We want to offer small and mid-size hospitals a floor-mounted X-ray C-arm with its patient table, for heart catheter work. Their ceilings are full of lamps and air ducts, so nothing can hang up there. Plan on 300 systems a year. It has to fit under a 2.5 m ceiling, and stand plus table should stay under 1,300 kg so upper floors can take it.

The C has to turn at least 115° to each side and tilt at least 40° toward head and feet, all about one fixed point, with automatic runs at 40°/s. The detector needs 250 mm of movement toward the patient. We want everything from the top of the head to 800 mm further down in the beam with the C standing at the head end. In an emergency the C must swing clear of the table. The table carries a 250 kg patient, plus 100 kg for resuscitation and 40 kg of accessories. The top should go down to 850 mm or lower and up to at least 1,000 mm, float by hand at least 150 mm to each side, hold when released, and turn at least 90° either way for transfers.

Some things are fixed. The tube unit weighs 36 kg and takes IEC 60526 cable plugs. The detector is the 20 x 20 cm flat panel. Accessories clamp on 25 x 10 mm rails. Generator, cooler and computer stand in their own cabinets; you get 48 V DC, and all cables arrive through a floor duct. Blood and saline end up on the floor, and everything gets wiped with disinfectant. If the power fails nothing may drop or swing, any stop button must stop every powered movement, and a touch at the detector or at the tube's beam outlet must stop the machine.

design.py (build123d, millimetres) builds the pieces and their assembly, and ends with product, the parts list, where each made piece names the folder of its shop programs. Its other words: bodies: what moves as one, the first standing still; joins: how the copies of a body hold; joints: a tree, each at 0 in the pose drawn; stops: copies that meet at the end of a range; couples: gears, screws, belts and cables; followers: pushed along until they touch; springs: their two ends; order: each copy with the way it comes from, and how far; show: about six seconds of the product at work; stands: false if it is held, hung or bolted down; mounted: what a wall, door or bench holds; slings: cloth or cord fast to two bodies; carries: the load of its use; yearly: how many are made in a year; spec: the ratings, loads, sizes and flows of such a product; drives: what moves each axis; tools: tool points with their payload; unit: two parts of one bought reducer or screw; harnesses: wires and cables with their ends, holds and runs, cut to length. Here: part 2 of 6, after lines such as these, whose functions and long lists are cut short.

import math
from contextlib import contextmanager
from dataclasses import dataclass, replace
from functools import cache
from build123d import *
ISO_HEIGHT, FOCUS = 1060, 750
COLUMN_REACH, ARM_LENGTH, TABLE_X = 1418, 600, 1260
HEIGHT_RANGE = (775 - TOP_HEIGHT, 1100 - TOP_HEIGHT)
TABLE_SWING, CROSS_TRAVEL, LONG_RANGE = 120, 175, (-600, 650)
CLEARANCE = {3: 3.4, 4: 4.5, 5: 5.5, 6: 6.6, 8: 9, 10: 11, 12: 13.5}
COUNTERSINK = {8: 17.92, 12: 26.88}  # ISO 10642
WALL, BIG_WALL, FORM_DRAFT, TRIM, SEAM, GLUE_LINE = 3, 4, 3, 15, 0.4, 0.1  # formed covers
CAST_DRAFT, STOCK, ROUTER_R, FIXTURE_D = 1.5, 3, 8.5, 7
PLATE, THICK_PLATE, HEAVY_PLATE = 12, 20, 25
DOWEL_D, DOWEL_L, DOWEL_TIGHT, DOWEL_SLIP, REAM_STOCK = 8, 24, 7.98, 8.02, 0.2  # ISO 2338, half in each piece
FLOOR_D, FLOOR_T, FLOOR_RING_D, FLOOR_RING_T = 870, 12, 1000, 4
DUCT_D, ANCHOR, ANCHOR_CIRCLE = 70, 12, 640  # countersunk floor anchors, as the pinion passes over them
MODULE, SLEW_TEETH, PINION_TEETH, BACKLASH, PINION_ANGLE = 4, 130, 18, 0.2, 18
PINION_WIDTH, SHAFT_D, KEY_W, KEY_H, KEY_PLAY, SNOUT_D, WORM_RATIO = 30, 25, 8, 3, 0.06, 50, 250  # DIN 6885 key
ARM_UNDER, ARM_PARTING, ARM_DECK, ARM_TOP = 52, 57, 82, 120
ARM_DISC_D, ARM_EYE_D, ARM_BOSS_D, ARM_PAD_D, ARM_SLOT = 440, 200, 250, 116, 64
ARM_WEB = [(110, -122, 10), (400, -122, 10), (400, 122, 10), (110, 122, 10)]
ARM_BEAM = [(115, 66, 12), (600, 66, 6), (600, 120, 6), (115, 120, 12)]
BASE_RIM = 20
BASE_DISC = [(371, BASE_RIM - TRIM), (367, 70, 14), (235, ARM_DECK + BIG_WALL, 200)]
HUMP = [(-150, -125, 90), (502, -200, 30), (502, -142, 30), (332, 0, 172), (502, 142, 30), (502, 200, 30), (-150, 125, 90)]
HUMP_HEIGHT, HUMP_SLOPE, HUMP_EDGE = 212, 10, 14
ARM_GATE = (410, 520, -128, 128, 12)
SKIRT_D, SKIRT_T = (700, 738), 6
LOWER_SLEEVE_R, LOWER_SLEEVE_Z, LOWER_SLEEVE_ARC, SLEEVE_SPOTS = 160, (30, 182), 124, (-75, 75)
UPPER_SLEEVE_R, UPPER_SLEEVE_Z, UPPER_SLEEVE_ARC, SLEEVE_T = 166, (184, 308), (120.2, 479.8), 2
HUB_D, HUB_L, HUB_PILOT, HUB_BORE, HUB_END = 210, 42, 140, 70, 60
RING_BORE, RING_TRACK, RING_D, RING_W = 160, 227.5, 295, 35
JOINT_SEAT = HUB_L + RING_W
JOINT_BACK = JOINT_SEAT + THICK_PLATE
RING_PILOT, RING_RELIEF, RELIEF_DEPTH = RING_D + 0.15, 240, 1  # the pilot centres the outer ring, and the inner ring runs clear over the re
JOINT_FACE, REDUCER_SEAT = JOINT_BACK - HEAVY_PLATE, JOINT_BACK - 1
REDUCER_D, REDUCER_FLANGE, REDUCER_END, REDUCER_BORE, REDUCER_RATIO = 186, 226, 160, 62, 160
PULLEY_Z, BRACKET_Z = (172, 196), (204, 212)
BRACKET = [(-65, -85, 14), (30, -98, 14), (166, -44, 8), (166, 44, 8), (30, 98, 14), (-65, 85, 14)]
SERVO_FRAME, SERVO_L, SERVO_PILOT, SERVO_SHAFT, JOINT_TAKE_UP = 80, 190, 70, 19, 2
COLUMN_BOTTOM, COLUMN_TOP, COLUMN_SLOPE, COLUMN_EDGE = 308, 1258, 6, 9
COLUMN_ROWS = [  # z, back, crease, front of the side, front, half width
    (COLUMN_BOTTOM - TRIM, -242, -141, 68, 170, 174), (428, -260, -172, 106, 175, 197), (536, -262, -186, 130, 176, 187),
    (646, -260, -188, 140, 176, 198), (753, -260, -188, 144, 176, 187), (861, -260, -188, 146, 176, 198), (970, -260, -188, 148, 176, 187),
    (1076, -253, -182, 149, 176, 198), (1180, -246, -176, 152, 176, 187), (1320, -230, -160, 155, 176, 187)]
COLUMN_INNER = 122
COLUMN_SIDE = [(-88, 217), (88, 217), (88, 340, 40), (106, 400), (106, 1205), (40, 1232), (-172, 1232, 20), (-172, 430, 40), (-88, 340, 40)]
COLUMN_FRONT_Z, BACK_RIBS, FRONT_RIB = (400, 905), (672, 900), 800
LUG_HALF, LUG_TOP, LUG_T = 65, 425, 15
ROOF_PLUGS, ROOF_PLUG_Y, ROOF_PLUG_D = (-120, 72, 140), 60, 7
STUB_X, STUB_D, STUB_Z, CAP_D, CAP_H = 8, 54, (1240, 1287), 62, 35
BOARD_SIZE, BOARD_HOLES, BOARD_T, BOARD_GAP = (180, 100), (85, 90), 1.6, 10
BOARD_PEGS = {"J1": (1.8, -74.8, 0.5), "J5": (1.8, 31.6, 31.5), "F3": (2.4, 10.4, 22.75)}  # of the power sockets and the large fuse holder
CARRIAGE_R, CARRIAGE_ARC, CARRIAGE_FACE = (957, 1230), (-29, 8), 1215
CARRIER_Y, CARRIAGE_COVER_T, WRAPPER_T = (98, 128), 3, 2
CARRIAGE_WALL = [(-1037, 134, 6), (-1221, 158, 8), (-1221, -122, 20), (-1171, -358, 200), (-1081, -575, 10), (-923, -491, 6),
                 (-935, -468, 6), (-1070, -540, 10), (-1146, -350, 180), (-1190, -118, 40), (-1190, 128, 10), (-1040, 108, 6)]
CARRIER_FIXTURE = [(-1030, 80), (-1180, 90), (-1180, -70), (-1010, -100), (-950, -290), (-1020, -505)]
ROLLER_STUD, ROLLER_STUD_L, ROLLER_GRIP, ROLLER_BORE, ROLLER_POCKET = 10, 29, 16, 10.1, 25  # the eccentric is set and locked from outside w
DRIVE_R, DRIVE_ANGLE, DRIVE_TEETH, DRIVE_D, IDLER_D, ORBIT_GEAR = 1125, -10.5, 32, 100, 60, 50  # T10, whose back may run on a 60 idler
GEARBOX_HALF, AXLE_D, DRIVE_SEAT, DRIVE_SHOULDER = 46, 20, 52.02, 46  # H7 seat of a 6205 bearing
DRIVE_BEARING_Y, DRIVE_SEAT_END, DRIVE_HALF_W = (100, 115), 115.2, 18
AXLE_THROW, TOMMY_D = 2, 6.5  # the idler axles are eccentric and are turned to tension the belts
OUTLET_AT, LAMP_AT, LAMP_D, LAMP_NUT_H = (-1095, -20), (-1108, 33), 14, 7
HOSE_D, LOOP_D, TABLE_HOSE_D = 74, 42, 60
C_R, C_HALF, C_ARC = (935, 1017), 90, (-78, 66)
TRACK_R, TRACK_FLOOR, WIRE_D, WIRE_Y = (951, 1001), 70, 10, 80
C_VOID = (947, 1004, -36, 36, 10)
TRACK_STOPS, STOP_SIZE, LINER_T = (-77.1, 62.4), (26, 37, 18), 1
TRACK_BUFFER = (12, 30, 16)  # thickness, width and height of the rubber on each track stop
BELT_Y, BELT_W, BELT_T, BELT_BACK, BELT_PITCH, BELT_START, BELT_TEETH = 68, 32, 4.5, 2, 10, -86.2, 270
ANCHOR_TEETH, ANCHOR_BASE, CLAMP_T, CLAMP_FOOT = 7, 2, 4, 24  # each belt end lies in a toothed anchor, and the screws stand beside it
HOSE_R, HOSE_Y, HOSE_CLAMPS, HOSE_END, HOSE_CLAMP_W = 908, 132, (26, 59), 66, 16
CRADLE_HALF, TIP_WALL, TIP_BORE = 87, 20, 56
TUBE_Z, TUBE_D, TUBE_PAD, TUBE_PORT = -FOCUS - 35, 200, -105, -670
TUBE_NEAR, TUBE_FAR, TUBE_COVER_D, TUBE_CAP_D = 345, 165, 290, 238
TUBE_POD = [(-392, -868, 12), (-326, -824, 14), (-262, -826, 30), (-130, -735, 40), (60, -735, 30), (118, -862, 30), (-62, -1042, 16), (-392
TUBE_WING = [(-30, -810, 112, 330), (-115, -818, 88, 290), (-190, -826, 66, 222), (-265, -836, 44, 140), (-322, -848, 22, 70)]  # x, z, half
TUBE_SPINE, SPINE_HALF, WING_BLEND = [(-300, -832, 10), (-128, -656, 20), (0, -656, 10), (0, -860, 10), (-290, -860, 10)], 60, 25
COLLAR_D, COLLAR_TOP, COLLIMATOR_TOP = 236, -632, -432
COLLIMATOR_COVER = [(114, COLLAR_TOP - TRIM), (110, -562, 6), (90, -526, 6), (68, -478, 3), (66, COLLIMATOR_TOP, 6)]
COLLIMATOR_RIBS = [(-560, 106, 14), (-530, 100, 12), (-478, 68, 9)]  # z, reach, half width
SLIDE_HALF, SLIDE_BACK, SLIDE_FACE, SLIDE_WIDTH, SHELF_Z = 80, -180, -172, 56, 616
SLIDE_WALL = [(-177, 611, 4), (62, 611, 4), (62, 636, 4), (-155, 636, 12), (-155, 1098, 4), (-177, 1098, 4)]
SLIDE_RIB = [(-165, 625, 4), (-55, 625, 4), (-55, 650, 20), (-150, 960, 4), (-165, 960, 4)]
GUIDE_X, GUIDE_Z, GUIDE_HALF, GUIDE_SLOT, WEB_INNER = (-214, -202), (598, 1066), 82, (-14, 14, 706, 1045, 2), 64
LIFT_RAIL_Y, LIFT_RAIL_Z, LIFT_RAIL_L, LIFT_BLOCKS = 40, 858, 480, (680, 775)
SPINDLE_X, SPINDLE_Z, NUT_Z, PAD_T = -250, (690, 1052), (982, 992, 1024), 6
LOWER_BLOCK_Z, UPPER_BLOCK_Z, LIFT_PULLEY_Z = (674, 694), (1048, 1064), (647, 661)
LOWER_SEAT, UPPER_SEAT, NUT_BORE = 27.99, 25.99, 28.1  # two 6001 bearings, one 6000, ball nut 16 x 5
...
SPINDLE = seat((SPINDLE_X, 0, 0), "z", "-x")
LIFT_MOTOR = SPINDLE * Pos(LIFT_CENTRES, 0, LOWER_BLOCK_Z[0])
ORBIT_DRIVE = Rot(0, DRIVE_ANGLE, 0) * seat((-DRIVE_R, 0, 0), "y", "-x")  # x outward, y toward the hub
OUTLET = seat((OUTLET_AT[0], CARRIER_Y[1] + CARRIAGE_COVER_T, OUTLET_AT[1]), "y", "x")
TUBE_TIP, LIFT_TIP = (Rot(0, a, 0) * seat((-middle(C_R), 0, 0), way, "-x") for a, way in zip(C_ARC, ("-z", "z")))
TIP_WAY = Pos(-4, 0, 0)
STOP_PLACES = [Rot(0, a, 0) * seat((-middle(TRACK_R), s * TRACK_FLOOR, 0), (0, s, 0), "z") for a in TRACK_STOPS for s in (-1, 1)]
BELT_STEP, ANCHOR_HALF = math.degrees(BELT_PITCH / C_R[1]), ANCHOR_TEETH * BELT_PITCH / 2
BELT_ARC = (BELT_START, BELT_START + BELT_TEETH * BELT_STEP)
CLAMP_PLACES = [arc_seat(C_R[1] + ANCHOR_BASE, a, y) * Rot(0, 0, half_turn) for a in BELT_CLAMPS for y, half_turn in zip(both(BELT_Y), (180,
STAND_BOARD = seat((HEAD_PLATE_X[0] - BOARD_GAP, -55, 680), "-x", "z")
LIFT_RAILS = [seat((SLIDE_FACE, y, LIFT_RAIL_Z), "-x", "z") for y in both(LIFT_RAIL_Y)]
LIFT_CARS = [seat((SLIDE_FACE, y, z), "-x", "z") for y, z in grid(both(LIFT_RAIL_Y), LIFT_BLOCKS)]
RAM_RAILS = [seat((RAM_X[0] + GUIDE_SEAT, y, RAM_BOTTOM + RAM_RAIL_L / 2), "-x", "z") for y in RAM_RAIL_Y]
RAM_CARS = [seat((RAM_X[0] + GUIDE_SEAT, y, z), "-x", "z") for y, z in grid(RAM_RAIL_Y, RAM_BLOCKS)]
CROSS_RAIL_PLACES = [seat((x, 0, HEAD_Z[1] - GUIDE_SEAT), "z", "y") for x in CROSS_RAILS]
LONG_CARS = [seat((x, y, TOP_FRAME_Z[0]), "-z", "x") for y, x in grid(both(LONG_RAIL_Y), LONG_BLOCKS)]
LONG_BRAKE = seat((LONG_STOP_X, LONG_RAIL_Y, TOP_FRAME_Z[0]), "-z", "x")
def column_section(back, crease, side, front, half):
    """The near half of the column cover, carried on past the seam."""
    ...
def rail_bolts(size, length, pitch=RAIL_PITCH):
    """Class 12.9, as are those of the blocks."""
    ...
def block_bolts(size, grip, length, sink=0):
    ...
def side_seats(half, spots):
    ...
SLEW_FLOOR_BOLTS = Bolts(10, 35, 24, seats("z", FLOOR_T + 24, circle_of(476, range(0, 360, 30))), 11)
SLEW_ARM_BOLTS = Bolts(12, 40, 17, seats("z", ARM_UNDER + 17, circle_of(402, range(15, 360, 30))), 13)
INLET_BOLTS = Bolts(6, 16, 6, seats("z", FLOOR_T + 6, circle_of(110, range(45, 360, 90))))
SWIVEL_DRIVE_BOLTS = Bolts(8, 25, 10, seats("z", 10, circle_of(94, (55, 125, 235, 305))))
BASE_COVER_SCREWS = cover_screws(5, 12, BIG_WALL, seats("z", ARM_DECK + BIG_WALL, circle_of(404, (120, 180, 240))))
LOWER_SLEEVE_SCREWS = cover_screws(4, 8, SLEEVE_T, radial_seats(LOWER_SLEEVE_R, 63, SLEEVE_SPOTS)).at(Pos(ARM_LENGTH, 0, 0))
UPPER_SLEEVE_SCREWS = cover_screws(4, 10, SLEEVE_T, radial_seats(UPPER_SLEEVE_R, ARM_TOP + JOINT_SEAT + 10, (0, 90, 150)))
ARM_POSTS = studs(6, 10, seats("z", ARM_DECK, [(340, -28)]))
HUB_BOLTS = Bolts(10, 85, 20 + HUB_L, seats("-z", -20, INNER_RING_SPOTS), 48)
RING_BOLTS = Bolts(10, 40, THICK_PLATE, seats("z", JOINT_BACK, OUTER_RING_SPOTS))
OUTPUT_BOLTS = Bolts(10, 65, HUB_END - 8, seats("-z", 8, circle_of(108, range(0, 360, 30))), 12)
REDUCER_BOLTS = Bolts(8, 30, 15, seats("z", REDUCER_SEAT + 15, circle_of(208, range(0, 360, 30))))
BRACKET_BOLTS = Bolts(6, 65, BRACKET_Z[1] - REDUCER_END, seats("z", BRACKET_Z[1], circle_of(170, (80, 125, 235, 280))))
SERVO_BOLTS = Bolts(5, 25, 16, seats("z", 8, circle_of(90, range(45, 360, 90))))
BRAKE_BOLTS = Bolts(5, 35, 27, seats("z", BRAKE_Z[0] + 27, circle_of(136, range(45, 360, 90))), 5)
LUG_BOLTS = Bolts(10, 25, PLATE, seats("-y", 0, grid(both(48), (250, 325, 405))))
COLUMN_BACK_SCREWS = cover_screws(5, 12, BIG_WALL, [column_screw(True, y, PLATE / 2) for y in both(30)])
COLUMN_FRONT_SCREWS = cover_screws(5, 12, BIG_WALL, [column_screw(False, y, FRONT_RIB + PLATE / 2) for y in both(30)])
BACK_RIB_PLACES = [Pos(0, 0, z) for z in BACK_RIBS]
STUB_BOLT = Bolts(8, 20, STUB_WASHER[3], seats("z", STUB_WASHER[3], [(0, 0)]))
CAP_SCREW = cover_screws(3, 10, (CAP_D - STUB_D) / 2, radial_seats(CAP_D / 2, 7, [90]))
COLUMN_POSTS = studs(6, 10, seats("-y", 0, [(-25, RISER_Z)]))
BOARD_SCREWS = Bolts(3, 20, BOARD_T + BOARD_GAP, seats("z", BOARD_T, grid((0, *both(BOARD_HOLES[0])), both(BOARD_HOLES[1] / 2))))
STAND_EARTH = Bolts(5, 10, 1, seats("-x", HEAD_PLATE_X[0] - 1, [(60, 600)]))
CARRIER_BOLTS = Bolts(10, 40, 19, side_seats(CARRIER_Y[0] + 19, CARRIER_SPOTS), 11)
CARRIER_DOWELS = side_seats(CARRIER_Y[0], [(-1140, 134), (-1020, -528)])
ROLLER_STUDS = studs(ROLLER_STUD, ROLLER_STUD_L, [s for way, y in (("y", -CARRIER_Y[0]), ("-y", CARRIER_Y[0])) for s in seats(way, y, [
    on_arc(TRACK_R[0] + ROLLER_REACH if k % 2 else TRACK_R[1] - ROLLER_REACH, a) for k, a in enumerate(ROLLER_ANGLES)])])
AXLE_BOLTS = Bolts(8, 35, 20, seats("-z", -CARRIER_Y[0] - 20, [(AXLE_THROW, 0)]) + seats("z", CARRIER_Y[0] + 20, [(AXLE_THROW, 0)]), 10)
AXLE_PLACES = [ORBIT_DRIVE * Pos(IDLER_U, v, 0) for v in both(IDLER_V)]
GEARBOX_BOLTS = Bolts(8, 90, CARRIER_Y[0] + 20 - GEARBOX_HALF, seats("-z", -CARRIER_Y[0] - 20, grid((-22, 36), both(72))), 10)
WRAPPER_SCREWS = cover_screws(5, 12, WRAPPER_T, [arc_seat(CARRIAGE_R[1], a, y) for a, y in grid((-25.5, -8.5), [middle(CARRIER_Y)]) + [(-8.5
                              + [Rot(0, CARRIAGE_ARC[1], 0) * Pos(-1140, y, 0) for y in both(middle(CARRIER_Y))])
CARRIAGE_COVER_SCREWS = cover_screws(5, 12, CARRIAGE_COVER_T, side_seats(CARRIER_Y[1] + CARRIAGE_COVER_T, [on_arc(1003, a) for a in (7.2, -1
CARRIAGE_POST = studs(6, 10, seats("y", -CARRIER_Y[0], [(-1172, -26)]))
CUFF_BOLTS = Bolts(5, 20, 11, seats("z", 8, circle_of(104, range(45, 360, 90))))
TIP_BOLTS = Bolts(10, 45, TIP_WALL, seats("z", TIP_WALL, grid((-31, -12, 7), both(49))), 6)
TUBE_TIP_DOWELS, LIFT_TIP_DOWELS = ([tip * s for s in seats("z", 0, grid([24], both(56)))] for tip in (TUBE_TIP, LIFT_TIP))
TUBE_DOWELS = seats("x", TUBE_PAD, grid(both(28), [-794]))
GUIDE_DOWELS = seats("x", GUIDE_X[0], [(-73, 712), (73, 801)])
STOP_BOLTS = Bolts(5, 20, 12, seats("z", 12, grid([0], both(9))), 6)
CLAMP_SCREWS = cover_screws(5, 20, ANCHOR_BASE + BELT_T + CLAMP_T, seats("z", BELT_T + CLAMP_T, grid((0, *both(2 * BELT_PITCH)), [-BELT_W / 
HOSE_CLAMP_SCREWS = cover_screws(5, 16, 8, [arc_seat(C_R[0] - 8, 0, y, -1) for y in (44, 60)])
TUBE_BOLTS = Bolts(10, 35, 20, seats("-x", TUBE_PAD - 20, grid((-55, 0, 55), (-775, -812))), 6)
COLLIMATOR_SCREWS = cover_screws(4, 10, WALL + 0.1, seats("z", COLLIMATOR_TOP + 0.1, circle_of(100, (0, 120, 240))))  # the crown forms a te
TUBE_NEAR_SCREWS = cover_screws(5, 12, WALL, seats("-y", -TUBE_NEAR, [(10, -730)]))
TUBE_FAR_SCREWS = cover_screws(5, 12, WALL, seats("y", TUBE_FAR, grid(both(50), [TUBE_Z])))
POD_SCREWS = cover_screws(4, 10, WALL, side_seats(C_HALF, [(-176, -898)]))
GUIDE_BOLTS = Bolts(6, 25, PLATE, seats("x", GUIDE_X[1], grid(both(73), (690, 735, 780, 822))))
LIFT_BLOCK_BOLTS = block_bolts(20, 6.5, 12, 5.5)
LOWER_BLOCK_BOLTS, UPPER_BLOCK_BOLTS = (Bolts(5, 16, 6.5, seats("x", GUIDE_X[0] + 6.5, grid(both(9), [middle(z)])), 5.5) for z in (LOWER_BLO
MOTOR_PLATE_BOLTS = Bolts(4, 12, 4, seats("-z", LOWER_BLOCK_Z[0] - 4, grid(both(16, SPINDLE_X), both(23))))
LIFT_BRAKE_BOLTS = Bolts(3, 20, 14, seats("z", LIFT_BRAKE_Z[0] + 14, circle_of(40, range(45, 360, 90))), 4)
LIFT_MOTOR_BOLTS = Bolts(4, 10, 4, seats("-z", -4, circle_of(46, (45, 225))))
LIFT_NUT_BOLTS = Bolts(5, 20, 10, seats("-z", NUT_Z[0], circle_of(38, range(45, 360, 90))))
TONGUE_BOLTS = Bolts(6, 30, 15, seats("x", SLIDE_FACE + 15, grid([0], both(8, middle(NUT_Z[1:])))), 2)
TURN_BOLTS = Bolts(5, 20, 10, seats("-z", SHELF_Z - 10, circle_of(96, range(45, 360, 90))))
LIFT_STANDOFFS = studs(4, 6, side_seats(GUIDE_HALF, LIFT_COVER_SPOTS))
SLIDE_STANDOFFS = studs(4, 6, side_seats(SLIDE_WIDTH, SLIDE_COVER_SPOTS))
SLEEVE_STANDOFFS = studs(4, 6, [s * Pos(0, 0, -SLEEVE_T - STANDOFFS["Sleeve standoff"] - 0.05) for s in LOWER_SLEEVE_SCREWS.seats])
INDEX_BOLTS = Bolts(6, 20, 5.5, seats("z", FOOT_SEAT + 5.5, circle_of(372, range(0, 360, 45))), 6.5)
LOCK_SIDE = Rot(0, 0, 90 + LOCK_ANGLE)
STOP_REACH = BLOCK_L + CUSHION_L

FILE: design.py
HEIGHT_STRIKER, CROSS_STRIKER = seat((UPRIGHT_X[1], 0, HEIGHT_STOP_Z), "x", "z"), seat((CROSS_STOP_X, 0, DECK_Z[0]), "-z", "y")
LONG_STRIKER = seat((LONG_STOP_X, 0, DECK_Z[1]), "z", "x")
HEIGHT_ENDS = [seat((RAM_X[0], 0, HEIGHT_STOP_Z - end - math.copysign(STOP_REACH, end)), "-x", "z") for end in HEIGHT_RANGE]
CROSS_ENDS = [seat((CROSS_STOP_X, y, HEAD_Z[1]), "z", "y") for y in both(CROSS_TRAVEL + STOP_REACH)]
LONG_ENDS = [seat((LONG_STOP_X - end - math.copysign(STOP_REACH, end), 0, TOP_FRAME_Z[0]), "-z", "x") for end in LONG_RANGE]
SWING_STRIKERS = [LOCK_SIDE * Rot(0, 0, s * SWING_LEAD) * seat((-s * (CUSHION_L + BLOCK_L / 2), -LOCK_R, PEDESTAL_FLOOR[0]), "-z", (s, 0, 0)) for s in (-1, 1)]
SWING_ENDS = [LOCK_SIDE * Rot(0, 0, s * (SWING_LEAD + TABLE_SWING)) * Pos(s * BLOCK_L / 2, -LOCK_R, FOOT_TOP) for s in (-1, 1)]
RAM_RAIL_BOLTS, LONG_RAIL_HOLES = rail_bolts(25, RAM_RAIL_L, RAM_RAIL_PITCH), rail_bolts(25, LONG_RAIL_L)
LONG_RAIL_BOLTS = replace(LONG_RAIL_HOLES, length=40, grip=LONG_RAIL_HOLES.grip + PLATE, seats=LONG_RAIL_HOLES.seats[:-2])  # through the frame into the top
LONG_TAIL_BOLTS = replace(LONG_RAIL_HOLES, seats=LONG_RAIL_HOLES.seats[-2:])
RAM_BLOCK_BOLTS, BLOCK_BOLTS = block_bolts(25, THICK_PLATE - GUIDE_SEAT, 25), block_bolts(25, HEAVY_PLATE - GUIDE_SEAT, 30)
RAIL_W, BLOCK_SEAT = RAILS[25][0], (RAILS[25][5], RAILS[25][4])
RAM_SEATS, HEAD_SEATS = (RAM_RAILS, RAM_RAIL_L + 40, RAIL_W), (CROSS_RAIL_PLACES, CROSS_RAIL_L + 40, RAIL_W)
UPRIGHT_SEATS = ([car * Pos(middle(RAM_BLOCKS) - RAM_BLOCKS[0], 0, 0) for car in RAM_CARS[::2]], 210, *BLOCK_SEAT)
CROSS_SEATS = (CROSS_RAIL_PLACES, 306, *BLOCK_SEAT)
LONG_SEATS = ([*LONG_CARS, LONG_BRAKE], 120, *BLOCK_SEAT)  # one for each block: the cross blocks' screws bear on the full deck between them
JACK_BOLTS = Bolts(8, 25, 10, seats("z", PEDESTAL_FLOOR[1] + 10, grid((-50, 80), both(58))))
JACK_NUT_BOLTS = Bolts(8, 25, 12, seats("-z", NUT_SHELF_Z[0] - 12, circle_of(65, (45, 90, 135, 225, 270, 315))))  # DIN 69051 flange
PEDESTAL_POST = studs(6, 10, seats("z", PEDESTAL_FLOOR[1], [(30, 106)]))
TABLE_EARTH = Bolts(5, 10, 1, seats("-x", PEDESTAL_BACK - PLATE - 1, [(118, 291)]))
LOWER_PANEL_SCREWS = cover_screws(5, 12, PANEL_T, side_seats(PEDESTAL_HALF + PANEL_T, [(-119, middle(PEDESTAL_FLOOR))]))
UPPER_PANEL_SCREWS = cover_screws(5, 12, PANEL_T, side_seats(PEDESTAL_HALF + PANEL_T, [(-72, 314)]))
REAR_PANEL_SCREWS = cover_screws(5, 12, REAR_PANEL_T, side_seats(PEDESTAL_HALF + REAR_PANEL_T, [(-44, 227)]))
COLLAR_SCREWS = cover_screws(5, 12, PANEL_T, side_seats(PEDESTAL_HALF + PANEL_T, [(-48, 314), (280, COLLAR_Z + 8)]))
TABLE_CUFF_BOLTS = Bolts(5, 20, 8, seats("z", 8, circle_of(90, range(45, 360, 90))))
CHEEK_SCREWS = cover_screws(5, 12, PANEL_T, side_seats(HEAD_HALF + PANEL_T, grid((-275, 330, 520), [middle(HEAD_Z)])))
APRON_SCREWS = cover_screws(6, 12, APRON_T, seats("-x", HEAD_X[0] - APRON_T, grid((-280, -135, 135, 280), [middle(HEAD_Z)])))
BOX_BOLTS = Bolts(6, 12, BOX_T, seats("-z", HEAD_Z[0] - BOX_T, grid((520, 680), [BOX_Y[1] + 26])))
END_CHEEK_SCREWS = cover_screws(5, 12, PANEL_T, side_seats(BEAM_Y[1] + PANEL_T, grid((875, 975), [840])))
SIDE_RAIL_SCREWS = Bolts(8, 25, SIDE_RAIL_Y[1] - SIDE_RAIL_Y[0], side_seats(SIDE_RAIL_Y[1], grid(range(-215, 1000, 300), [middle(SIDE_RAIL_Z)])), kind="Countersunk screw")
DOOR_SCREWS = cover_screws(3, 10, BOX_T, seats("-y", BOX_Y[0] - BOX_T, grid((556, 830), (566, 700))))
BEAM_CAP_SCREWS = cover_screws(4, 8, BEAM_COVER_T, seats("-x", -BEAM_WALL - BEAM_COVER_T, grid([0], (838, 912))))
BEAM_CAPS = [Pos(BEAM_X[0], y, 0) for y in both(middle(BEAM_Y))]
RAIL_TIP_PLACES = [Pos(SIDE_RAIL_X[1], y, middle(SIDE_RAIL_Z)) for y in both(middle(SIDE_RAIL_Y))]
FOOT_POST_BOLT = Bolts(8, 30, PLATE, seats("-z", -PLATE, [(0, 0)]))
FOOT_RAIL_BOLT = cover_screws(5, 35, 25, seats("z", FOOT_RAIL_Z[1] - TOP_FRAME_Z[1], [(0, 0)]))
FOOT_POSTS = [Pos(FOOT_RAIL_X, y, TOP_FRAME_Z[1]) for y in both(FOOT_POST_Y)]
CLAW_PLACES = [Pos(x, 0, 0) * Rot(0, 0, 180) for x in CLAWS]
CLAW_CLAMP = Bolts(6, 35, 8, seats("-z", SIDE_RAIL_Z[0] - 35, [(0, middle(SIDE_RAIL_Y))]), kind="Hexagon screw")
CLAW_BOLTS = Bolts(5, 16, 4, seats("-z", CONSOLE_FLOOR - 4, grid(both(12), [POST_Y[1] - 9])))
POST_CLAMP = Bolts(8, 25, 5, seats("y", POST_Y[1] + 5, [(0, middle(SIDE_RAIL_Z))]))
RACK_SCREWS = cover_screws(5, 16, WALL + RACK_PLATE_T, seats("x", POST_W / 2 + WALL + RACK_PLATE_T, grid([middle(POST_Y) + 5], (1125, 1190))))
TRAY_SCREWS = cover_screws(5, 20, TRAY_ARM_T + WALL, seats("z", SHORT_POST[1] + TRAY_ARM_T + WALL, grid(both(10), [middle(POST_Y)])))


def module_screws(width):
    return Bolts(4, 60, 4, seats("-z", CONSOLE_FLOOR - 4, grid(both(width / 2 - 27), [-496])), kind="Tapping screw")


MODULES = [(x, STICK_W) for x in STICK_MODULES] + [(SHUTTER_X, SHUTTER_W), (SCREEN_X, SCREEN_W)]
CONSOLE_SCREWS = replace(module_screws(STICK_W), seats=tuple(Pos(x, 0, 0) * s for x, width in MODULES for s in module_screws(width).seats))
BOX_GROMMETS = seats("-x", BOX_X[0], [(-395, 690), (-395, 660)])
FOOT_FIXTURE, HEAD_FIXTURE = ([case * s for s in seats("z", JOINT_BACK, circle_of(d, range(45, 360, 90)))] for case, d in ((PIVOT_CASE, 312), (ROTATION_CASE, 330)))
FLOOR_FIXTURE, UPRIGHT_FIXTURE = seats("z", PEDESTAL_FLOOR[1], grid((-135, 165), both(160))), seats("x", UPRIGHT_X[1], grid(both(50), (105, 570)))
RAM_FIXTURE, LIFT_HEAD_FIXTURE = seats("x", RAM_X[1], grid(both(50), (300, 720))), seats("z", HEAD_Z[1], grid((-90, 260), both(200)))
DECK_FIXTURE = seats("z", DECK_Z[1], grid((-200, 400), both(80)))
INDEX_FIXTURE = [Rot(0, 0, 15) * place * Pos(0, 0, INDEX_BOLTS.sink) for place in INDEX_BOLTS.seats[::2]]


# ======== Base
def make_floor_plate():
    with BuildPart() as p:
        pad(disc(FLOOR_D), "z", 0, FLOOR_T)
        pocket(disc(DUCT_D), "z", 0, FLOOR_T)
        with Locations((0, 0, FLOOR_T)), PolarLocations(ANCHOR_CIRCLE / 2, 8):
            CounterSinkHole(CLEARANCE[ANCHOR] / 2, COUNTERSINK[ANCHOR] / 2, counter_sink_angle=90)
        tapped_holes(SLEW_FLOOR_BOLTS, INLET_BOLTS, through=FLOOR_T)
    return p.part


def make_floor_ring():
    with BuildPart() as p:
        with BuildSketch():
            Circle(FLOOR_RING_D / 2)
            Circle(FLOOR_D / 2 + 0.1, mode=Mode.SUBTRACT)
        extrude(amount=FLOOR_RING_T)
    return p.part


def cast_boss(diameter, x, y, bottom, top, way=1):
    return Solid.make_cone(diameter / 2, diameter / 2 - way * (top - bottom) * slope(CAST_DRAFT), top - bottom, Plane((x, y, bottom)))


@cache
def swivel_arm_casting():
    """A disc on the slewing ring, two beams with the cable way between them, and the boss under the column."""
    under, top = ARM_UNDER - STOCK, ARM_TOP + STOCK
    parting = across("z", ARM_PARTING)

    def ring(bore, outside, x, height):
        levels = [(abs(z - ARM_PARTING) * slope(CAST_DRAFT), z) for z in (under, ARM_PARTING, height)]
        section = [(outside / 2 - lean, z) for lean, z in levels] + [(bore / 2 + lean, z) for lean, z in levels[::-1]]
        return Pos(x, 0, 0) * Solid.revolve(Plane.XZ * outline(section), 360, Axis.Z)

    way = box_corners(440, ARM_LENGTH, *both(ARM_SLOT / 2), 8)
    with BuildPart() as p:
        add([ring(ARM_EYE_D, ARM_DISC_D, 0, ARM_DECK), ring(HUB_PILOT - 10, ARM_BOSS_D, ARM_LENGTH, top)])
        add(tapered(ARM_WEB, parting, 0, ARM_DECK - ARM_PARTING, CAST_DRAFT))
        for side in (1, -1):
            add(tapered([(x, side * y, r) for x, y, r in ARM_BEAM], parting, 0, top - ARM_PARTING, CAST_DRAFT))
        add(cast_boss(ARM_PAD_D, *PINION_AT, ARM_PARTING, top))
        loft([across("z", z) * outline(way, -abs(z - ARM_PARTING) * slope(CAST_DRAFT)) for z in (under, ARM_PARTING, top)], ruled=True, mode=Mode.SUBTRACT)
    return p.part


def make_swivel_arm():
    with BuildPart() as p:
        add(swivel_arm_casting())
        keep(z=(ARM_UNDER, ARM_TOP))
        pocket(disc(HUB_PILOT, ARM_LENGTH), "z", ARM_TOP - 6, ARM_TOP)
        pocket(disc(SNOUT_D, *PINION_AT), "z", ARM_UNDER, ARM_TOP)
        clearance_holes(SLEW_ARM_BOLTS, HUB_BOLTS.at(PIVOT_HUB))
        for spot in grid((240, 385), (-50, 15)):
            pocket(disc(FIXTURE_D, *spot), "z", ARM_UNDER, ARM_TOP)
        tapped_holes(SWIVEL_DRIVE_BOLTS.at(SWIVEL_DRIVE), BASE_COVER_SCREWS, ARM_POSTS, SLEEVE_STANDOFFS)
    return p.part


def make_swivel_pinion():
    with BuildPart() as p:
        pad(gear(PINION_TEETH), "z", 0, PINION_WIDTH)
        pocket(keyed(SHAFT_D, KEY_W + KEY_PLAY, KEY_H + 0.3), "z", 0, PINION_WIDTH)
    return p.part


@cache
def base_skin(wall):
    """The disc over the slewing ring and the hump that rises to the column."""
    roof = Plane((0, 0, HUMP_HEIGHT), z_dir=(-slope(HUMP_SLOPE), 0, 1)).offset(-wall)
    with BuildPart() as p:
        add(tapered(HUMP, across("z", BASE_RIM), -TRIM, 330, FORM_DRAFT, wall))
        split(bisect_by=roof, keep=Keep.BOTTOM)
        fillet(p.faces().sort_by(Axis(roof.origin, roof.z_dir))[-1].edges(), HUMP_EDGE - wall)
        add(dome(BASE_DISC, wall))
        fillet([e for e in p.edges(Select.NEW) if e.center().Z > BASE_RIM - TRIM + 2], 6 + wall)
    return p.part


BASE_GATE = (rect(*ARM_GATE), "z", BASE_RIM, ARM_TOP + 6)


def make_base_cover():
    with BuildPart() as p:
        add(base_skin(0))
        keep(z=(BASE_RIM, 400))
        add(base_skin(BIG_WALL), mode=Mode.SUBTRACT)
        pocket(*BASE_GATE)
        clearance_holes(BASE_COVER_SCREWS)
    return p.part


def make_base_skirt():
    with BuildPart() as p:
        pad(sector([d / 2 for d in SKIRT_D], both(150)), "z", BASE_RIM - SKIRT_T, BASE_RIM)
    return p.part


def make_lower_sleeve():
    with BuildPart() as p:
        pad(sector((LOWER_SLEEVE_R - SLEEVE_T, LOWER_SLEEVE_R), both(LOWER_SLEEVE_ARC, 180)), "z", *LOWER_SLEEVE_Z)
        clearance_holes(LOWER_SLEEVE_SCREWS.at(Pos(-ARM_LENGTH, 0, 0)))
    return p.part


def make_upper_sleeve():
    with BuildPart() as p:
        pad(sector((UPPER_SLEEVE_R - SLEEVE_T, UPPER_SLEEVE_R), UPPER_SLEEVE_ARC), "z", *UPPER_SLEEVE_Z)
        clearance_holes(UPPER_SLEEVE_SCREWS)
    return p.part


# ======== Pivot and rotation joint
HUB_PROFILE = [(HUB_BORE / 2, -4), (HUB_PILOT / 2 - 1, -4), (HUB_PILOT / 2 - 0.08, -3), (HUB_PILOT / 2 - 0.08, 0), (HUB_D / 2, 0), (HUB_D / 2, HUB_L),
               (RING_BORE / 2 - 0.02, HUB_L), (RING_BORE / 2 - 0.02, HUB_END - 1), (RING_BORE / 2 - 1, HUB_END), (HUB_BORE / 2, HUB_END)]


def make_joint_hub():
    with BuildPart() as p:
        spin(HUB_PROFILE)
        clearance_holes(HUB_BOLTS, OUTPUT_BOLTS)
        for spot in circle_of(130, (15, 195)):
            pocket(disc(FIXTURE_D, *spot), "z", HUB_PROFILE[0][1], HUB_END)
    return p.part


def make_motor_bracket():
    with BuildPart() as p:
        pad(outline(BRACKET), "z", *BRACKET_Z)
        pocket(disc(HUB_BORE + 10), "z", *BRACKET_Z)
        pocket(slot(SERVO_PILOT + 1, JOINT_TAKE_UP, JOINT_CENTRES), "z", *BRACKET_Z)
        belt_slots(SERVO_BOLTS.at(JOINT_MOTOR), JOINT_TAKE_UP, *BRACKET_Z)
        clearance_holes(BRACKET_BOLTS)
        tapped_holes(BRAKE_BOLTS, through=8)
    return p.part


def ring_seat(place):
    """Pilot for a main bearing's outer ring, and the relief over its inner ring."""
    hole_tools([(0, JOINT_FACE), (RING_PILOT / 2, JOINT_FACE), (RING_PILOT / 2, JOINT_SEAT), (RING_RELIEF / 2, JOINT_SEAT), (RING_RELIEF / 2, JOINT_SEAT + RELIEF_DEPTH),
                (0, JOINT_SEAT + RELIEF_DEPTH)], [place])


def joint_seat(place):
    """Bearing seat, reducer pilot and spot face, and both bolt circles in a plate of the column."""
    ring_seat(place)
    hole_tools(box_corners(0, REDUCER_D / 2, JOINT_SEAT, JOINT_BACK), [place])
    hole_tools(box_corners(0, REDUCER_FLANGE / 2 + 1, REDUCER_SEAT, JOINT_BACK), [place])
    clearance_holes(RING_BOLTS.at(place))
    tapped_holes(REDUCER_BOLTS.at(place), through=THICK_PLATE)


# ======== Column
def make_column_foot():
    with BuildPart() as p:
        pad(disc(2 * (UPPER_SLEEVE_R - SLEEVE_T) - 0.1), "z", ARM_TOP + JOINT_FACE, ARM_TOP + JOINT_BACK)
        joint_seat(PIVOT_CASE)
        fixture_holes(FOOT_FIXTURE)
        tapped_holes(UPPER_SLEEVE_SCREWS)
    return p.part


def make_column_lug():
    """Two are welded on the foot, which stays low enough to be milled after welding; the frame is bolted between them."""
    with BuildPart() as p:
        pad(rect(*both(LUG_HALF), ARM_TOP + JOINT_BACK, LUG_TOP), "y", PLATE, PLATE + LUG_T)
        tapped_holes(LUG_BOLTS, through=LUG_T)
    return p.part

def make_column_side():
    with BuildPart() as p:
        pad(outline(COLUMN_SIDE), "y", 0, PLATE)
        clearance_holes(LUG_BOLTS)
        tapped_holes(COLUMN_POSTS, through=PLATE)
    return p.part


def make_column_head():
    half = ISO_HEIGHT - COLUMN_FRONT_Z[1]
    with BuildPart() as p:
        pad(rect(*both(half), *both(half, ISO_HEIGHT), 12), "x", *HEAD_PLATE_X)
        joint_seat(ROTATION_CASE)
        fixture_holes(HEAD_FIXTURE)
    return p.part


def make_column_front():
    with BuildPart() as p:
        pad(rect(*both(COLUMN_INNER + PLATE), *COLUMN_FRONT_Z), "x", HEAD_PLATE_X[0], HEAD_PLATE_X[0] + PLATE)
        tapped_holes(BOARD_SCREWS.at(STAND_BOARD), STAND_EARTH, through=PLATE)
    return p.part


def cover_room(row, bottom, top):
    """Pads the room inside both column shells at one of their rows."""
    pad(outline(column_section(*row[1:]), BIG_WALL), "z", bottom, top)
    keep(y=(-300, 0))
    mirror(about=Plane.XZ)


def make_back_rib():
    with BuildPart() as p:
        cover_room(COLUMN_ROWS[4], 0, PLATE)
        pad(outline([(-172, -134), (-205, -134), (-270, -40), (-270, 40), (-205, 134), (-172, 134), (-172, 110), (-228, 50, 20), (-228, -50, 20), (-172, -110)]), "z", 0, PLATE, Mode.INTERSECT)
        tapped_holes(COLUMN_BACK_SCREWS)
    return p.part


def make_front_rib():
    with BuildPart() as p:
        cover_room(COLUMN_ROWS[4], FRONT_RIB, FRONT_RIB + PLATE)
        keep(x=(HEAD_PLATE_X[0] + PLATE, 200), y=both(50))
        tapped_holes(COLUMN_FRONT_SCREWS)
    return p.part


def make_column_tie():
    with BuildPart() as p:
        pad(rect(*both(30, STUB_X), *both(COLUMN_INNER + 6)), "z", STUB_Z[0] - 8, STUB_Z[0])
        tapped_holes(STUB_BOLT.at(Pos(STUB_X, 0, STUB_Z[0])), through=8)
    return p.part


def make_column_pan():
    """It closes the column's underside against fingers."""
    with BuildPart() as p:
        cover_room(COLUMN_ROWS[0], COLUMN_BOTTOM, COLUMN_BOTTOM + SLEEVE_T)
        pocket(disc(2 * (UPPER_SLEEVE_R - SLEEVE_T)), "z", COLUMN_BOTTOM, COLUMN_BOTTOM + SLEEVE_T)
        keep(x=(-300, UPPER_SLEEVE_R - 6))
    return p.part


COLUMN_ROOF = Plane((0, 0, COLUMN_TOP), z_dir=(slope(COLUMN_SLOPE), -slope(FORM_DRAFT), 1))
ROOF_PLUG_PLACES = [seat((x, s * ROOF_PLUG_Y, COLUMN_TOP - x * slope(COLUMN_SLOPE) - ROOF_PLUG_Y * slope(FORM_DRAFT)), (slope(COLUMN_SLOPE), s * slope(FORM_DRAFT), 1))
                    for s, x in grid((-1, 1), ROOF_PLUGS)]


@cache
def column_skin(wall):
    """The near half: faceted bands on the side, a tapered foot and a top that falls toward the C."""
    roof = COLUMN_ROOF.offset(-wall)
    with BuildPart() as p:
        add(Solid.make_loft([across("z", z) * outline(column_section(*row), wall).outer_wire() for z, *row in COLUMN_ROWS], True), clean=False)
        split(bisect_by=roof, keep=Keep.BOTTOM)
        fillet([e for e in p.faces().sort_by(Axis.Z)[-1].edges() if e.center().Y < 0], COLUMN_EDGE - 1 - wall)
        split(bisect_by=Plane((0, 0, COLUMN_BOTTOM - TRIM + 2), z_dir=(0, slope(FORM_DRAFT), 1)))
    return p.part


COLUMN_GATES = [(disc(HUB_D + 8, 0, ISO_HEIGHT), "x", 162, 190), (disc(STUB_D + 2, STUB_X, 0), "z", COLUMN_TOP - 20, COLUMN_TOP + 15)]


@cache
def make_near_column_shell():
    with BuildPart() as p:
        add(column_skin(0))
        keep(y=(-300, -SEAM), z=(COLUMN_BOTTOM + SEAM, 1400))
        add(column_skin(BIG_WALL), mode=Mode.SUBTRACT)
        for gate in COLUMN_GATES:
            pocket(*gate)
        clearance_holes(COLUMN_BACK_SCREWS.at(*BACK_RIB_PLACES), COLUMN_FRONT_SCREWS)
        hole_tools(box_corners(0, ROOF_PLUG_D / 2, -BIG_WALL - 0.5, 1), ROOF_PLUG_PLACES)
    return p.part


def make_far_column_shell():
    with BuildPart() as p:
        add(make_near_column_shell().mirror(Plane.XZ))
    return p.part


STUB_H = STUB_Z[1] - STUB_Z[0]
STUB_PROFILE = [(0, 0), (STUB_D / 2, 0), (STUB_D / 2, STUB_H + 14), (STUB_D / 2 - 1, STUB_H + 15), (20, STUB_H + 15), (20, 8), (0, 8)]
CAP_PROFILE = [(STUB_D / 2 + 0.05, 0), (CAP_D / 2 - 1, 0), (CAP_D / 2, 1), (CAP_D / 2, CAP_H - 8, 8), (12, CAP_H), (0, CAP_H), (0, 15), (STUB_D / 2 + 0.05, 15)]


def make_stub():
    with BuildPart() as p:
        spin(STUB_PROFILE)
        clearance_holes(STUB_BOLT)
        tapped_holes(CAP_SCREW.at(Pos(0, 0, STUB_H)), through=7)
    return p.part


def make_stub_cap():
    with BuildPart() as p:
        spin(CAP_PROFILE)
        clearance_holes(CAP_SCREW)
    return p.part


def make_control_board():
    with BuildPart() as p:
        with BuildSketch():
            Rectangle(*BOARD_SIZE)
            with GridLocations(*BOARD_HOLES, 3, 2):
                Circle(1.6, mode=Mode.SUBTRACT)
            add([disc(*peg) for peg in BOARD_PEGS.values()], mode=Mode.SUBTRACT)
        extrude(amount=BOARD_T)
    return p.part


# ======== Carriage
@cache
def carriage_casting():
    return drafted(CARRIAGE_WALL, CARRIER_Y[0] + STOCK)


def make_carriage_body():
    with BuildPart() as p:
        add(carriage_casting())
        keep(x=(-CARRIAGE_FACE, 0), y=both(CARRIER_Y[0]))
        pocket(disc(HUB_PILOT), "x", -CARRIAGE_FACE, 30 - CARRIAGE_FACE)
        clearance_holes(replace(HUB_BOLTS, sink=5).at(ROTATION_HUB))
        tapped_holes(CARRIER_BOLTS)
        dowel_holes(CARRIER_DOWELS, DOWEL_TIGHT)
    return p.part


def wrapper_path(low=CARRIAGE_ARC[0], high=CARRIAGE_ARC[1]):
    """Outside of the sheet that wraps the carriage: an end flap, the rolled back, an end flap."""
    radius, flat = CARRIAGE_R[1], 0.8
    corner, apex = radius / math.cos(math.radians(flat)), radius / math.cos(math.radians((high - low) / 2 - flat))
    return [on_arc(CARRIAGE_R[0], high), (*on_arc(corner, high), 2 * WRAPPER_T), (*on_arc(apex, (low + high) / 2), radius), (*on_arc(corner, low), 2 * WRAPPER_T),
            on_arc(CARRIAGE_R[0], low)]


UPPER_WRAPPER, LOWER_WRAPPER = wrapper_path(low=0.02)[:-1], wrapper_path(high=-0.02)[1:]  # parted at the hub


def carriage_side(inset):
    edge = corners(wrapper_path(), inset, False)
    return face_of(edge[1:-1] + [(edge[-1][0], Vector(on_arc(CARRIAGE_R[0], middle(CARRIAGE_ARC))), edge[0][0])])


def carrier(side, window):
    span, thickness = [side * y for y in CARRIER_Y], CARRIER_Y[1] - CARRIER_Y[0]
    with BuildPart() as p:
        pad(carriage_side(WRAPPER_T + 0.02), "y", *span)
        pocket(window, "y", *span)
        pocket(rect(-CARRIAGE_R[1] - 20, 2 - CARRIAGE_FACE, *both(52), 12), "y", *span)
        pocket(outline([(*on_arc(r, a), 20) for r, a in ((1030, -17.5), (1170, -17.5), (1170, -25), (1030, -25))]), "y", *span)
        pocket(disc(DRIVE_SHOULDER, *on_arc(DRIVE_R, DRIVE_ANGLE)), "y", *span)
        pocket(disc(DRIVE_SEAT, *on_arc(DRIVE_R, DRIVE_ANGLE)), "y", span[0], side * DRIVE_SEAT_END)
        for spot in CARRIER_FIXTURE:
            pocket(disc(FIXTURE_D, *spot), "y", *span)
        clearance_holes(CARRIER_BOLTS, AXLE_BOLTS.at(*AXLE_PLACES), GEARBOX_BOLTS.at(ORBIT_DRIVE))
        dowel_holes(CARRIER_DOWELS, DOWEL_SLIP, through=thickness)
        hole_tools([(0, 0), (ROLLER_BORE / 2, 0), (ROLLER_BORE / 2, -ROLLER_GRIP), (ROLLER_POCKET / 2, -ROLLER_GRIP), (ROLLER_POCKET / 2, -thickness), (0, -thickness)], ROLLER_STUDS.seats)
        tapped_holes(WRAPPER_SCREWS, CARRIAGE_COVER_SCREWS, CARRIAGE_POST, CUFF_BOLTS.at(OUTLET))
    return p.part


def make_near_carrier():
    return carrier(-1, disc(90, *LAMP_AT))


def make_far_carrier():
    return carrier(1, disc(HOSE_D + 6, *OUTLET_AT))


def wrapper(path):
    with BuildPart() as p:
        pad(strip(path, WRAPPER_T), "y", *both(CARRIER_Y[1]))
        pocket(disc(2 * (C_R[1] + 17)), "y", *both(C_HALF + 4))
        pocket(disc(HUB_D + 4), "x", -CARRIAGE_R[1] - 1, -CARRIAGE_FACE)
        clearance_holes(WRAPPER_SCREWS)
    return p.part


def make_upper_wrapper():
    return wrapper(UPPER_WRAPPER)


def make_lower_wrapper():
    return wrapper(LOWER_WRAPPER)


def carriage_cover(side, opening):
    span = (side * CARRIER_Y[1], side * (CARRIER_Y[1] + CARRIAGE_COVER_T))
    with BuildPart() as p:
        pad(carriage_side(0), "y", *span)
        pocket(opening, "y", *span)
        clearance_holes(CARRIAGE_COVER_SCREWS, CUFF_BOLTS.at(OUTLET))
    return p.part


def make_near_carriage_cover():
    return carriage_cover(-1, disc(LAMP_D + 0.3, *LAMP_AT))


def make_far_carriage_cover():
    return carriage_cover(1, disc(HOSE_D + 6, *OUTLET_AT))


AXLE_HALF = [(AXLE_D / 2 + 2, BELT_Y - DRIVE_HALF_W), (AXLE_D / 2 + 0.005, BELT_Y - DRIVE_HALF_W), (AXLE_D / 2 + 0.005, CARRIER_Y[0] - 1), (AXLE_D / 2 - 1, CARRIER_Y[0]), (0, CARRIER_Y[0])]
AXLE_PROFILE = [(r, -z) for r, z in AXLE_HALF[::-1]] + AXLE_HALF


def make_idler_axle():
    with BuildPart() as p:
        spin(AXLE_PROFILE)
        pocket(disc(TOMMY_D), "y", *both(AXLE_D))
        tapped_holes(AXLE_BOLTS)
    return p.part


def cuff_profile(hose):
    r = hose / 2
    return [(r, 0), (r + 22, 0), (r + 22, 8), (r + 7, 8), (r + 7, CUFF_L - 3), (r + 4, CUFF_L), (r + 1, CUFF_L), (r, CUFF_L - 1)]


def make_carriage_cuff():
    with BuildPart() as p:
        spin(cuff_profile(HOSE_D))
        clearance_holes(CUFF_BOLTS)
    return p.part


# ======== C
@cache
def c_section():
    """The extruded box (radius, y) with a track in each side and a groove for a running wire in each lip."""
    with BuildSketch() as s:
        add(rect(*C_R, *both(C_HALF), 3))
        add(rect(*C_VOID), mode=Mode.SUBTRACT)
        add(rect(C_R[1] - 1.5, C_R[1] + 5, *both(14)), mode=Mode.SUBTRACT)
        for side in (1, -1):
            add(rect(*TRACK_R, side * TRACK_FLOOR, side * 2 * C_HALF), mode=Mode.SUBTRACT)
        with Locations(*grid(TRACK_R, both(WIRE_Y))):
            Circle(WIRE_D / 2 + 0.05, mode=Mode.SUBTRACT)
    return s.face()


def bent_round(section):
    return Solid.revolve(Rot(0, C_ARC[0], 0) * Rot(0, 0, 180) * section, C_ARC[1] - C_ARC[0], Axis.Y)


def make_c_beam():
    with BuildPart() as p:
        add(bent_round(c_section()))
        tapped_holes(TIP_BOLTS.at(TUBE_TIP, LIFT_TIP), STOP_BOLTS.at(*STOP_PLACES), CLAMP_SCREWS.at(*CLAMP_PLACES[2:]),
                     HOSE_CLAMP_SCREWS.at(*(Rot(0, a, 0) for a in HOSE_CLAMPS)))
        dowel_holes(TUBE_TIP_DOWELS + LIFT_TIP_DOWELS, DOWEL_TIGHT, run_out=0)
    return p.part


def make_inner_running_wire():
    with BuildPart() as p:
        add(bent_round(disc(WIRE_D, TRACK_R[0])))
    return p.part


def make_outer_running_wire():
    with BuildPart() as p:
        add(bent_round(disc(WIRE_D, TRACK_R[1])))
    return p.part


def make_track_liner():
    with BuildPart() as p:
        pad(sector((TRACK_R[0] + 1, TRACK_R[1] - 1), (TRACK_STOPS[0] + 0.9, TRACK_STOPS[1] - 0.9)), "y", 0, LINER_T)
    return p.part


def make_track_stop():
    with BuildPart() as p:
        with BuildSketch():
            RectangleRounded(*STOP_SIZE[:2], 3)
        extrude(amount=STOP_SIZE[2])
        clearance_holes(STOP_BOLTS)
    return p.part


def make_track_buffer():
    """It meets the outermost roller if the C overruns its range, and stands clear of the liner."""
    (thickness, width, height), face, top = TRACK_BUFFER, STOP_SIZE[0] / 2, STOP_SIZE[2]
    with BuildPart() as p:
        pad(rect(*both(width / 2), top - height, top), "x", face, face + thickness)
    return p.part


def anchor_section():
    """Seven T10 grooves over a back that is curved like the C."""
    top, sag = BELT_T - BELT_BACK, C_R[1] - math.sqrt(C_R[1] ** 2 - ANCHOR_HALF ** 2)
    groove = [(0.21, top), (0.3, 0), (0.7, 0), (0.79, top)]
    teeth = [(-ANCHOR_HALF, top), *(((k + u) * BELT_PITCH - ANCHOR_HALF, h) for k in range(ANCHOR_TEETH) for u, h in groove), (ANCHOR_HALF, top)]
    return face_of([(Vector(spot),) * 3 for spot in teeth] + [(Vector(ANCHOR_HALF, -ANCHOR_BASE - sag), Vector(0, -ANCHOR_BASE), Vector(-ANCHOR_HALF, -ANCHOR_BASE - sag))])


def make_belt_anchor():
    with BuildPart() as p:
        pad(anchor_section(), "y", -BELT_W / 2 - CLAMP_FOOT, BELT_W / 2)
        clearance_holes(CLAMP_SCREWS)
    return p.part


CLAMP_REBATE = (rect(*both(ANCHOR_HALF + 12), -BELT_W / 2 - 0.5, BELT_W / 2 + 12, ROUTER_R), "z", BELT_T - BELT_BACK, BELT_T)


def make_belt_clamp():
    """Its foot is screwed down on the anchor, and its tongue keeps the belt's teeth in mesh."""
    with BuildPart() as p:
        pad(rect(*both(ANCHOR_HALF), -BELT_W / 2 - CLAMP_FOOT, BELT_W / 2, 3), "z", BELT_T - BELT_BACK, BELT_T + CLAMP_T)
        pocket(*CLAMP_REBATE)
        clearance_holes(CLAMP_SCREWS)
    return p.part


def make_hose_clamp():
    with BuildPart() as p:
        pad(disc(HOSE_D + 12, -HOSE_R, HOSE_Y), "z", *both(HOSE_CLAMP_W / 2))
        pad(rect(-C_R[0], 8 - C_R[0], 34, HOSE_Y - 20), "z", *both(HOSE_CLAMP_W / 2))
        fillet(p.edges(Select.NEW).filter_by(Axis.Z), 6)
        pocket(disc(HOSE_D, -HOSE_R, HOSE_Y), "z", *both(HOSE_CLAMP_W / 2))
        clearance_holes(HOSE_CLAMP_SCREWS)
    return p.part


# ======== Tube end
def off_tip(tip, radius, distance):
    """x and z of a place at a radius of the C, so far beyond its end face."""
    at = (tip * Pos(radius - middle(C_R), 0, distance)).position
    return at.X, at.Z


@cache
def cradle_casting():
    """A wall on the C's end that leans forward to the tube's pad, and a heel that carries the belts on."""
    heel = BELT_ARC[0] - 0.6
    bow = (C_ARC[0] + heel) / 2
    return drafted([(*off_tip(TUBE_TIP, C_R[1] + 4.7, -5), 4), (*off_tip(TUBE_TIP, 905, -5), 20), (TUBE_PAD - 25, -838, 10), (TUBE_PAD - 25, -758, 6), (TUBE_PAD + 5, -758, 4),
                    (TUBE_PAD + 5, -848, 20), (*off_tip(TUBE_TIP, 918, 25), 10), (*off_tip(TUBE_TIP, 1004, 25), 3), (*on_arc(1005.5, heel), 3), (*on_arc(C_R[1] + 4.5, heel), 3),
                    (*on_arc(C_R[1] + 7.5, bow), 900)], CRADLE_HALF + STOCK)


def tip_flange(tip):
    """Machined face, cable bore and bolt holes where a casting meets the C."""
    add(Solid.make_box(400, 400, 20, Plane((-200, -200, -20))).moved(tip), mode=Mode.SUBTRACT)
    hole_tools(box_corners(0, TIP_BORE / 2, -1, TIP_WALL + 9), [tip * TIP_WAY])
    clearance_holes(TIP_BOLTS.at(tip))


HEEL_ARC = (BELT_ARC[0] - 1.5, C_ARC[0] + 1.5)


def make_tube_cradle():
    with BuildPart() as p:
        add(cradle_casting())
        keep(y=both(CRADLE_HALF))
        pocket(rect(TUBE_PAD, 0, -900, -700), "y", *both(C_HALF))
        pocket(sector((C_R[1], C_R[1] + 10), HEEL_ARC), "y", *both(C_HALF))
        tip_flange(TUBE_TIP)
        dowel_holes(TUBE_TIP_DOWELS, DOWEL_SLIP)
        dowel_holes(TUBE_DOWELS, DOWEL_TIGHT)
        clearance_holes(TUBE_BOLTS)
        tapped_holes(CLAMP_SCREWS.at(*CLAMP_PLACES[:2]), through=14)
        tapped_holes(POD_SCREWS)
    return p.part


@cache
def tube_skin(wall, length):
    """One half of the tube cover, on the near side: barrel, wing, flat pod, spine and collar."""
    lean = (TUBE_COVER_D - TUBE_CAP_D) / 2 / TUBE_NEAR
    barrel = dome([(TUBE_COVER_D / 2 + TRIM * lean, -TRIM), (TUBE_COVER_D / 2 - length * lean, length, 6)], wall)
    with BuildPart() as p:
        add(barrel.moved(seat((0, 0, TUBE_Z), "-y", "x")))
        if length == TUBE_NEAR:
            add(Solid.make_loft([Wire([Edge.make_ellipse(reach + 2 * TRIM - wall * (1.1 - x / 600), half - wall * (1 - x / 2500), Plane((x, 2 * TRIM, z), (0, 1, 0), (1, 0, 0)))])
                                 for x, z, half, reach in TUBE_WING]))
            fillet([e for e in p.edges(Select.NEW) if e.center().Y < -50], WING_BLEND + wall)
        add(pan(TUBE_POD, Plane.XZ, C_HALF, 6, wall))
        add(pan(TUBE_SPINE, Plane.XZ, SPINE_HALF, 6, wall))
        pad(disc(COLLAR_D - 2 * wall), "z", TUBE_Z, COLLAR_TOP + TRIM)
        split(bisect_by=Plane((0, 0, COLLAR_TOP + 12), z_dir=(0, -slope(FORM_DRAFT), 1)), keep=Keep.BOTTOM)
        keep(y=(-400, TRIM - 1))
    return p.part


def tube_gate():
    """What the C and the cradle's heel take out of the tube shells."""
    inner, end = C_R[0] - 3, C_ARC[0] - 0.2
    start, half = -61, (end + 61) / 2
    return outline([(*on_arc(inner, start), ROUTER_R), (*on_arc(inner / math.cos(math.radians(half)), start + half), 780), (*on_arc(inner, end), ROUTER_R), on_arc(1002, end),
                    (*on_arc(1002, -87.4), ROUTER_R), (*on_arc(1070, -87.4), ROUTER_R), (-440, -1070, ROUTER_R)])


def tube_shell(length):
    with BuildPart() as p:
        add(tube_skin(0, length))
        keep(y=(-400, -SEAM), z=(-1100, COLLAR_TOP))
        add(tube_skin(WALL, length), mode=Mode.SUBTRACT)
        pocket(*TUBE_GATE)
    return p.part


TUBE_GATE = (tube_gate(), "y", -C_HALF - 2, C_HALF + 2)


def make_near_tube_shell():
    with BuildPart() as p:
        add(tube_shell(TUBE_NEAR))
        clearance_holes(TUBE_NEAR_SCREWS, POD_SCREWS)
    return p.part


def make_far_tube_shell():
    with BuildPart() as p:
        add(tube_shell(TUBE_FAR).mirror(Plane.XZ))
        clearance_holes(TUBE_FAR_SCREWS, POD_SCREWS)
    return p.part


def collimator_skin(wall):
    crest = [bend[1] for bend in corners([(reach, z) for z, reach, _ in COLLIMATOR_RIBS], wall, False)]
    with BuildPart() as p:
        add(dome(COLLIMATOR_COVER, wall))
        loft([across("z", at.Y) * outline(box_corners(*both(at.X + wall), *both(half), 7), wall) for at, (*_, half) in zip(crest, COLLIMATOR_RIBS)], ruled=True)
    return p.part


def make_collimator_cover():
    with BuildPart() as p:
        add(collimator_skin(0))
        keep(z=(COLLAR_TOP + 2 * SEAM, 0))
        add(collimator_skin(WALL), mode=Mode.SUBTRACT)
        clearance_holes(COLLIMATOR_SCREWS)
    return p.part


# ======== Detector lift
LIFT_FRAME = [(*off_tip(LIFT_TIP, 1014, -5), 4), (*off_tip(LIFT_TIP, 860, -5), 8), (GUIDE_X[0] - 12, 652, 8), (GUIDE_X[0] + 5, 652, 4), (GUIDE_X[0] + 5, 838, 4),
              (*off_tip(LIFT_TIP, 905, 25), 8), (*off_tip(LIFT_TIP, 1014, 25), 4)]
LIFT_CORE = [off_tip(LIFT_TIP, 925, 25.5), off_tip(LIFT_TIP, 866, 25.5), (-335, 620), (-180, 620), (-180, 865)]


@cache
def lift_frame_casting():
    """A flange on the C's end and two webs that reach down to the guide plate."""
    with BuildPart() as p:
        add(drafted(LIFT_FRAME, GUIDE_HALF + STOCK))
        add(drafted(LIFT_CORE, WEB_INNER), mode=Mode.SUBTRACT)
    return p.part


def make_lift_frame():
    with BuildPart() as p:
        add(lift_frame_casting())
        keep(x=(-500, GUIDE_X[0]), y=both(GUIDE_HALF))
        tip_flange(LIFT_TIP)
        dowel_holes(LIFT_TIP_DOWELS, DOWEL_SLIP)
        dowel_holes(GUIDE_DOWELS, DOWEL_TIGHT)
        tapped_holes(GUIDE_BOLTS, LIFT_STANDOFFS)
    return p.part


def make_guide_plate():
    with BuildPart() as p:
        pad(rect(*both(GUIDE_HALF), *GUIDE_Z, 8), "x", *GUIDE_X)
        pocket(rect(*GUIDE_SLOT), "x", *GUIDE_X)
        clearance_holes(GUIDE_BOLTS, LIFT_BLOCK_BOLTS.at(*LIFT_CARS), LOWER_BLOCK_BOLTS, UPPER_BLOCK_BOLTS)
        dowel_holes(GUIDE_DOWELS, DOWEL_SLIP, through=PLATE)
    return p.part


def bearing_block(span, seat_d, seat_span, *patterns):
    with BuildPart() as p:
        pad(rect(SPINDLE_X - 24, GUIDE_X[0], *both(30), 3), "z", *span)
        pocket(disc(seat_d - 5, SPINDLE_X), "z", *span)
        pocket(disc(seat_d, SPINDLE_X), "z", *seat_span)
        tapped_holes(*patterns)
    return p.part


def make_lower_bearing_block():
    return bearing_block(LOWER_BLOCK_Z, LOWER_SEAT, (LOWER_BLOCK_Z[0], SPINDLE_Z[0]), LOWER_BLOCK_BOLTS, MOTOR_PLATE_BOLTS)


def make_upper_bearing_block():
    return bearing_block(UPPER_BLOCK_Z, UPPER_SEAT, (SPINDLE_Z[1], UPPER_BLOCK_Z[1]), UPPER_BLOCK_BOLTS, LIFT_BRAKE_BOLTS.at(SPINDLE))


def make_lift_motor_plate():
    span, motor_x = (LOWER_BLOCK_Z[0] - 4, LOWER_BLOCK_Z[0]), SPINDLE_X - LIFT_CENTRES
    with BuildPart() as p:
        pad(rect(motor_x - 25, GUIDE_X[0] - 2, *both(30), 4), "z", *span)
        pocket(disc(23, SPINDLE_X), "z", *span)
        pocket(slot(30.5, LIFT_TAKE_UP, motor_x), "z", *span)
        belt_slots(LIFT_MOTOR_BOLTS.at(LIFT_MOTOR), LIFT_TAKE_UP, *span)
        clearance_holes(MOTOR_PLATE_BOLTS)
    return p.part


def make_lift_buffer():
    with BuildPart() as p:
        pad(rect(*both(8), *both(4), 1), "z", 0, PAD_T)
    return p.part


def make_nut_bracket():
    back, front = both(24, SPINDLE_X)
    half = [(back, 26, 6), (front, 26, 4), (front, 12, 6), (SLIDE_FACE, 12)]
    with BuildPart() as p:
        pad(outline(half + [(x, -y, *r) for x, y, *r in half[::-1]]), "z", *NUT_Z[1:])
        pocket(disc(NUT_BORE, SPINDLE_X), "z", *NUT_Z[1:])
        tapped_holes(LIFT_NUT_BOLTS.at(SPINDLE), TONGUE_BOLTS)
    return p.part


@cache
def slide_casting():
    with BuildPart() as p:
        add(drafted(SLIDE_WALL, SLIDE_WIDTH + STOCK))
        add(drafted(SLIDE_RIB, 7))
    return p.part


def make_detector_slide():
    with BuildPart() as p:
        add(slide_casting())
        keep(x=(SLIDE_FACE, 100), y=both(SLIDE_WIDTH), z=(SHELF_Z, 1200))
        pocket(disc(TURN_D), "z", SHELF_Z, SHELF_Z + 25)
        pocket(disc(FIXTURE_D, -108, 774), "y", *both(10))  # for a cable tie
        clearance_holes(TONGUE_BOLTS)
        tapped_holes(rail_bolts(20, LIFT_RAIL_L).at(*LIFT_RAILS), through=18)
        tapped_holes(TURN_BOLTS, SLIDE_STANDOFFS)
    return p.part
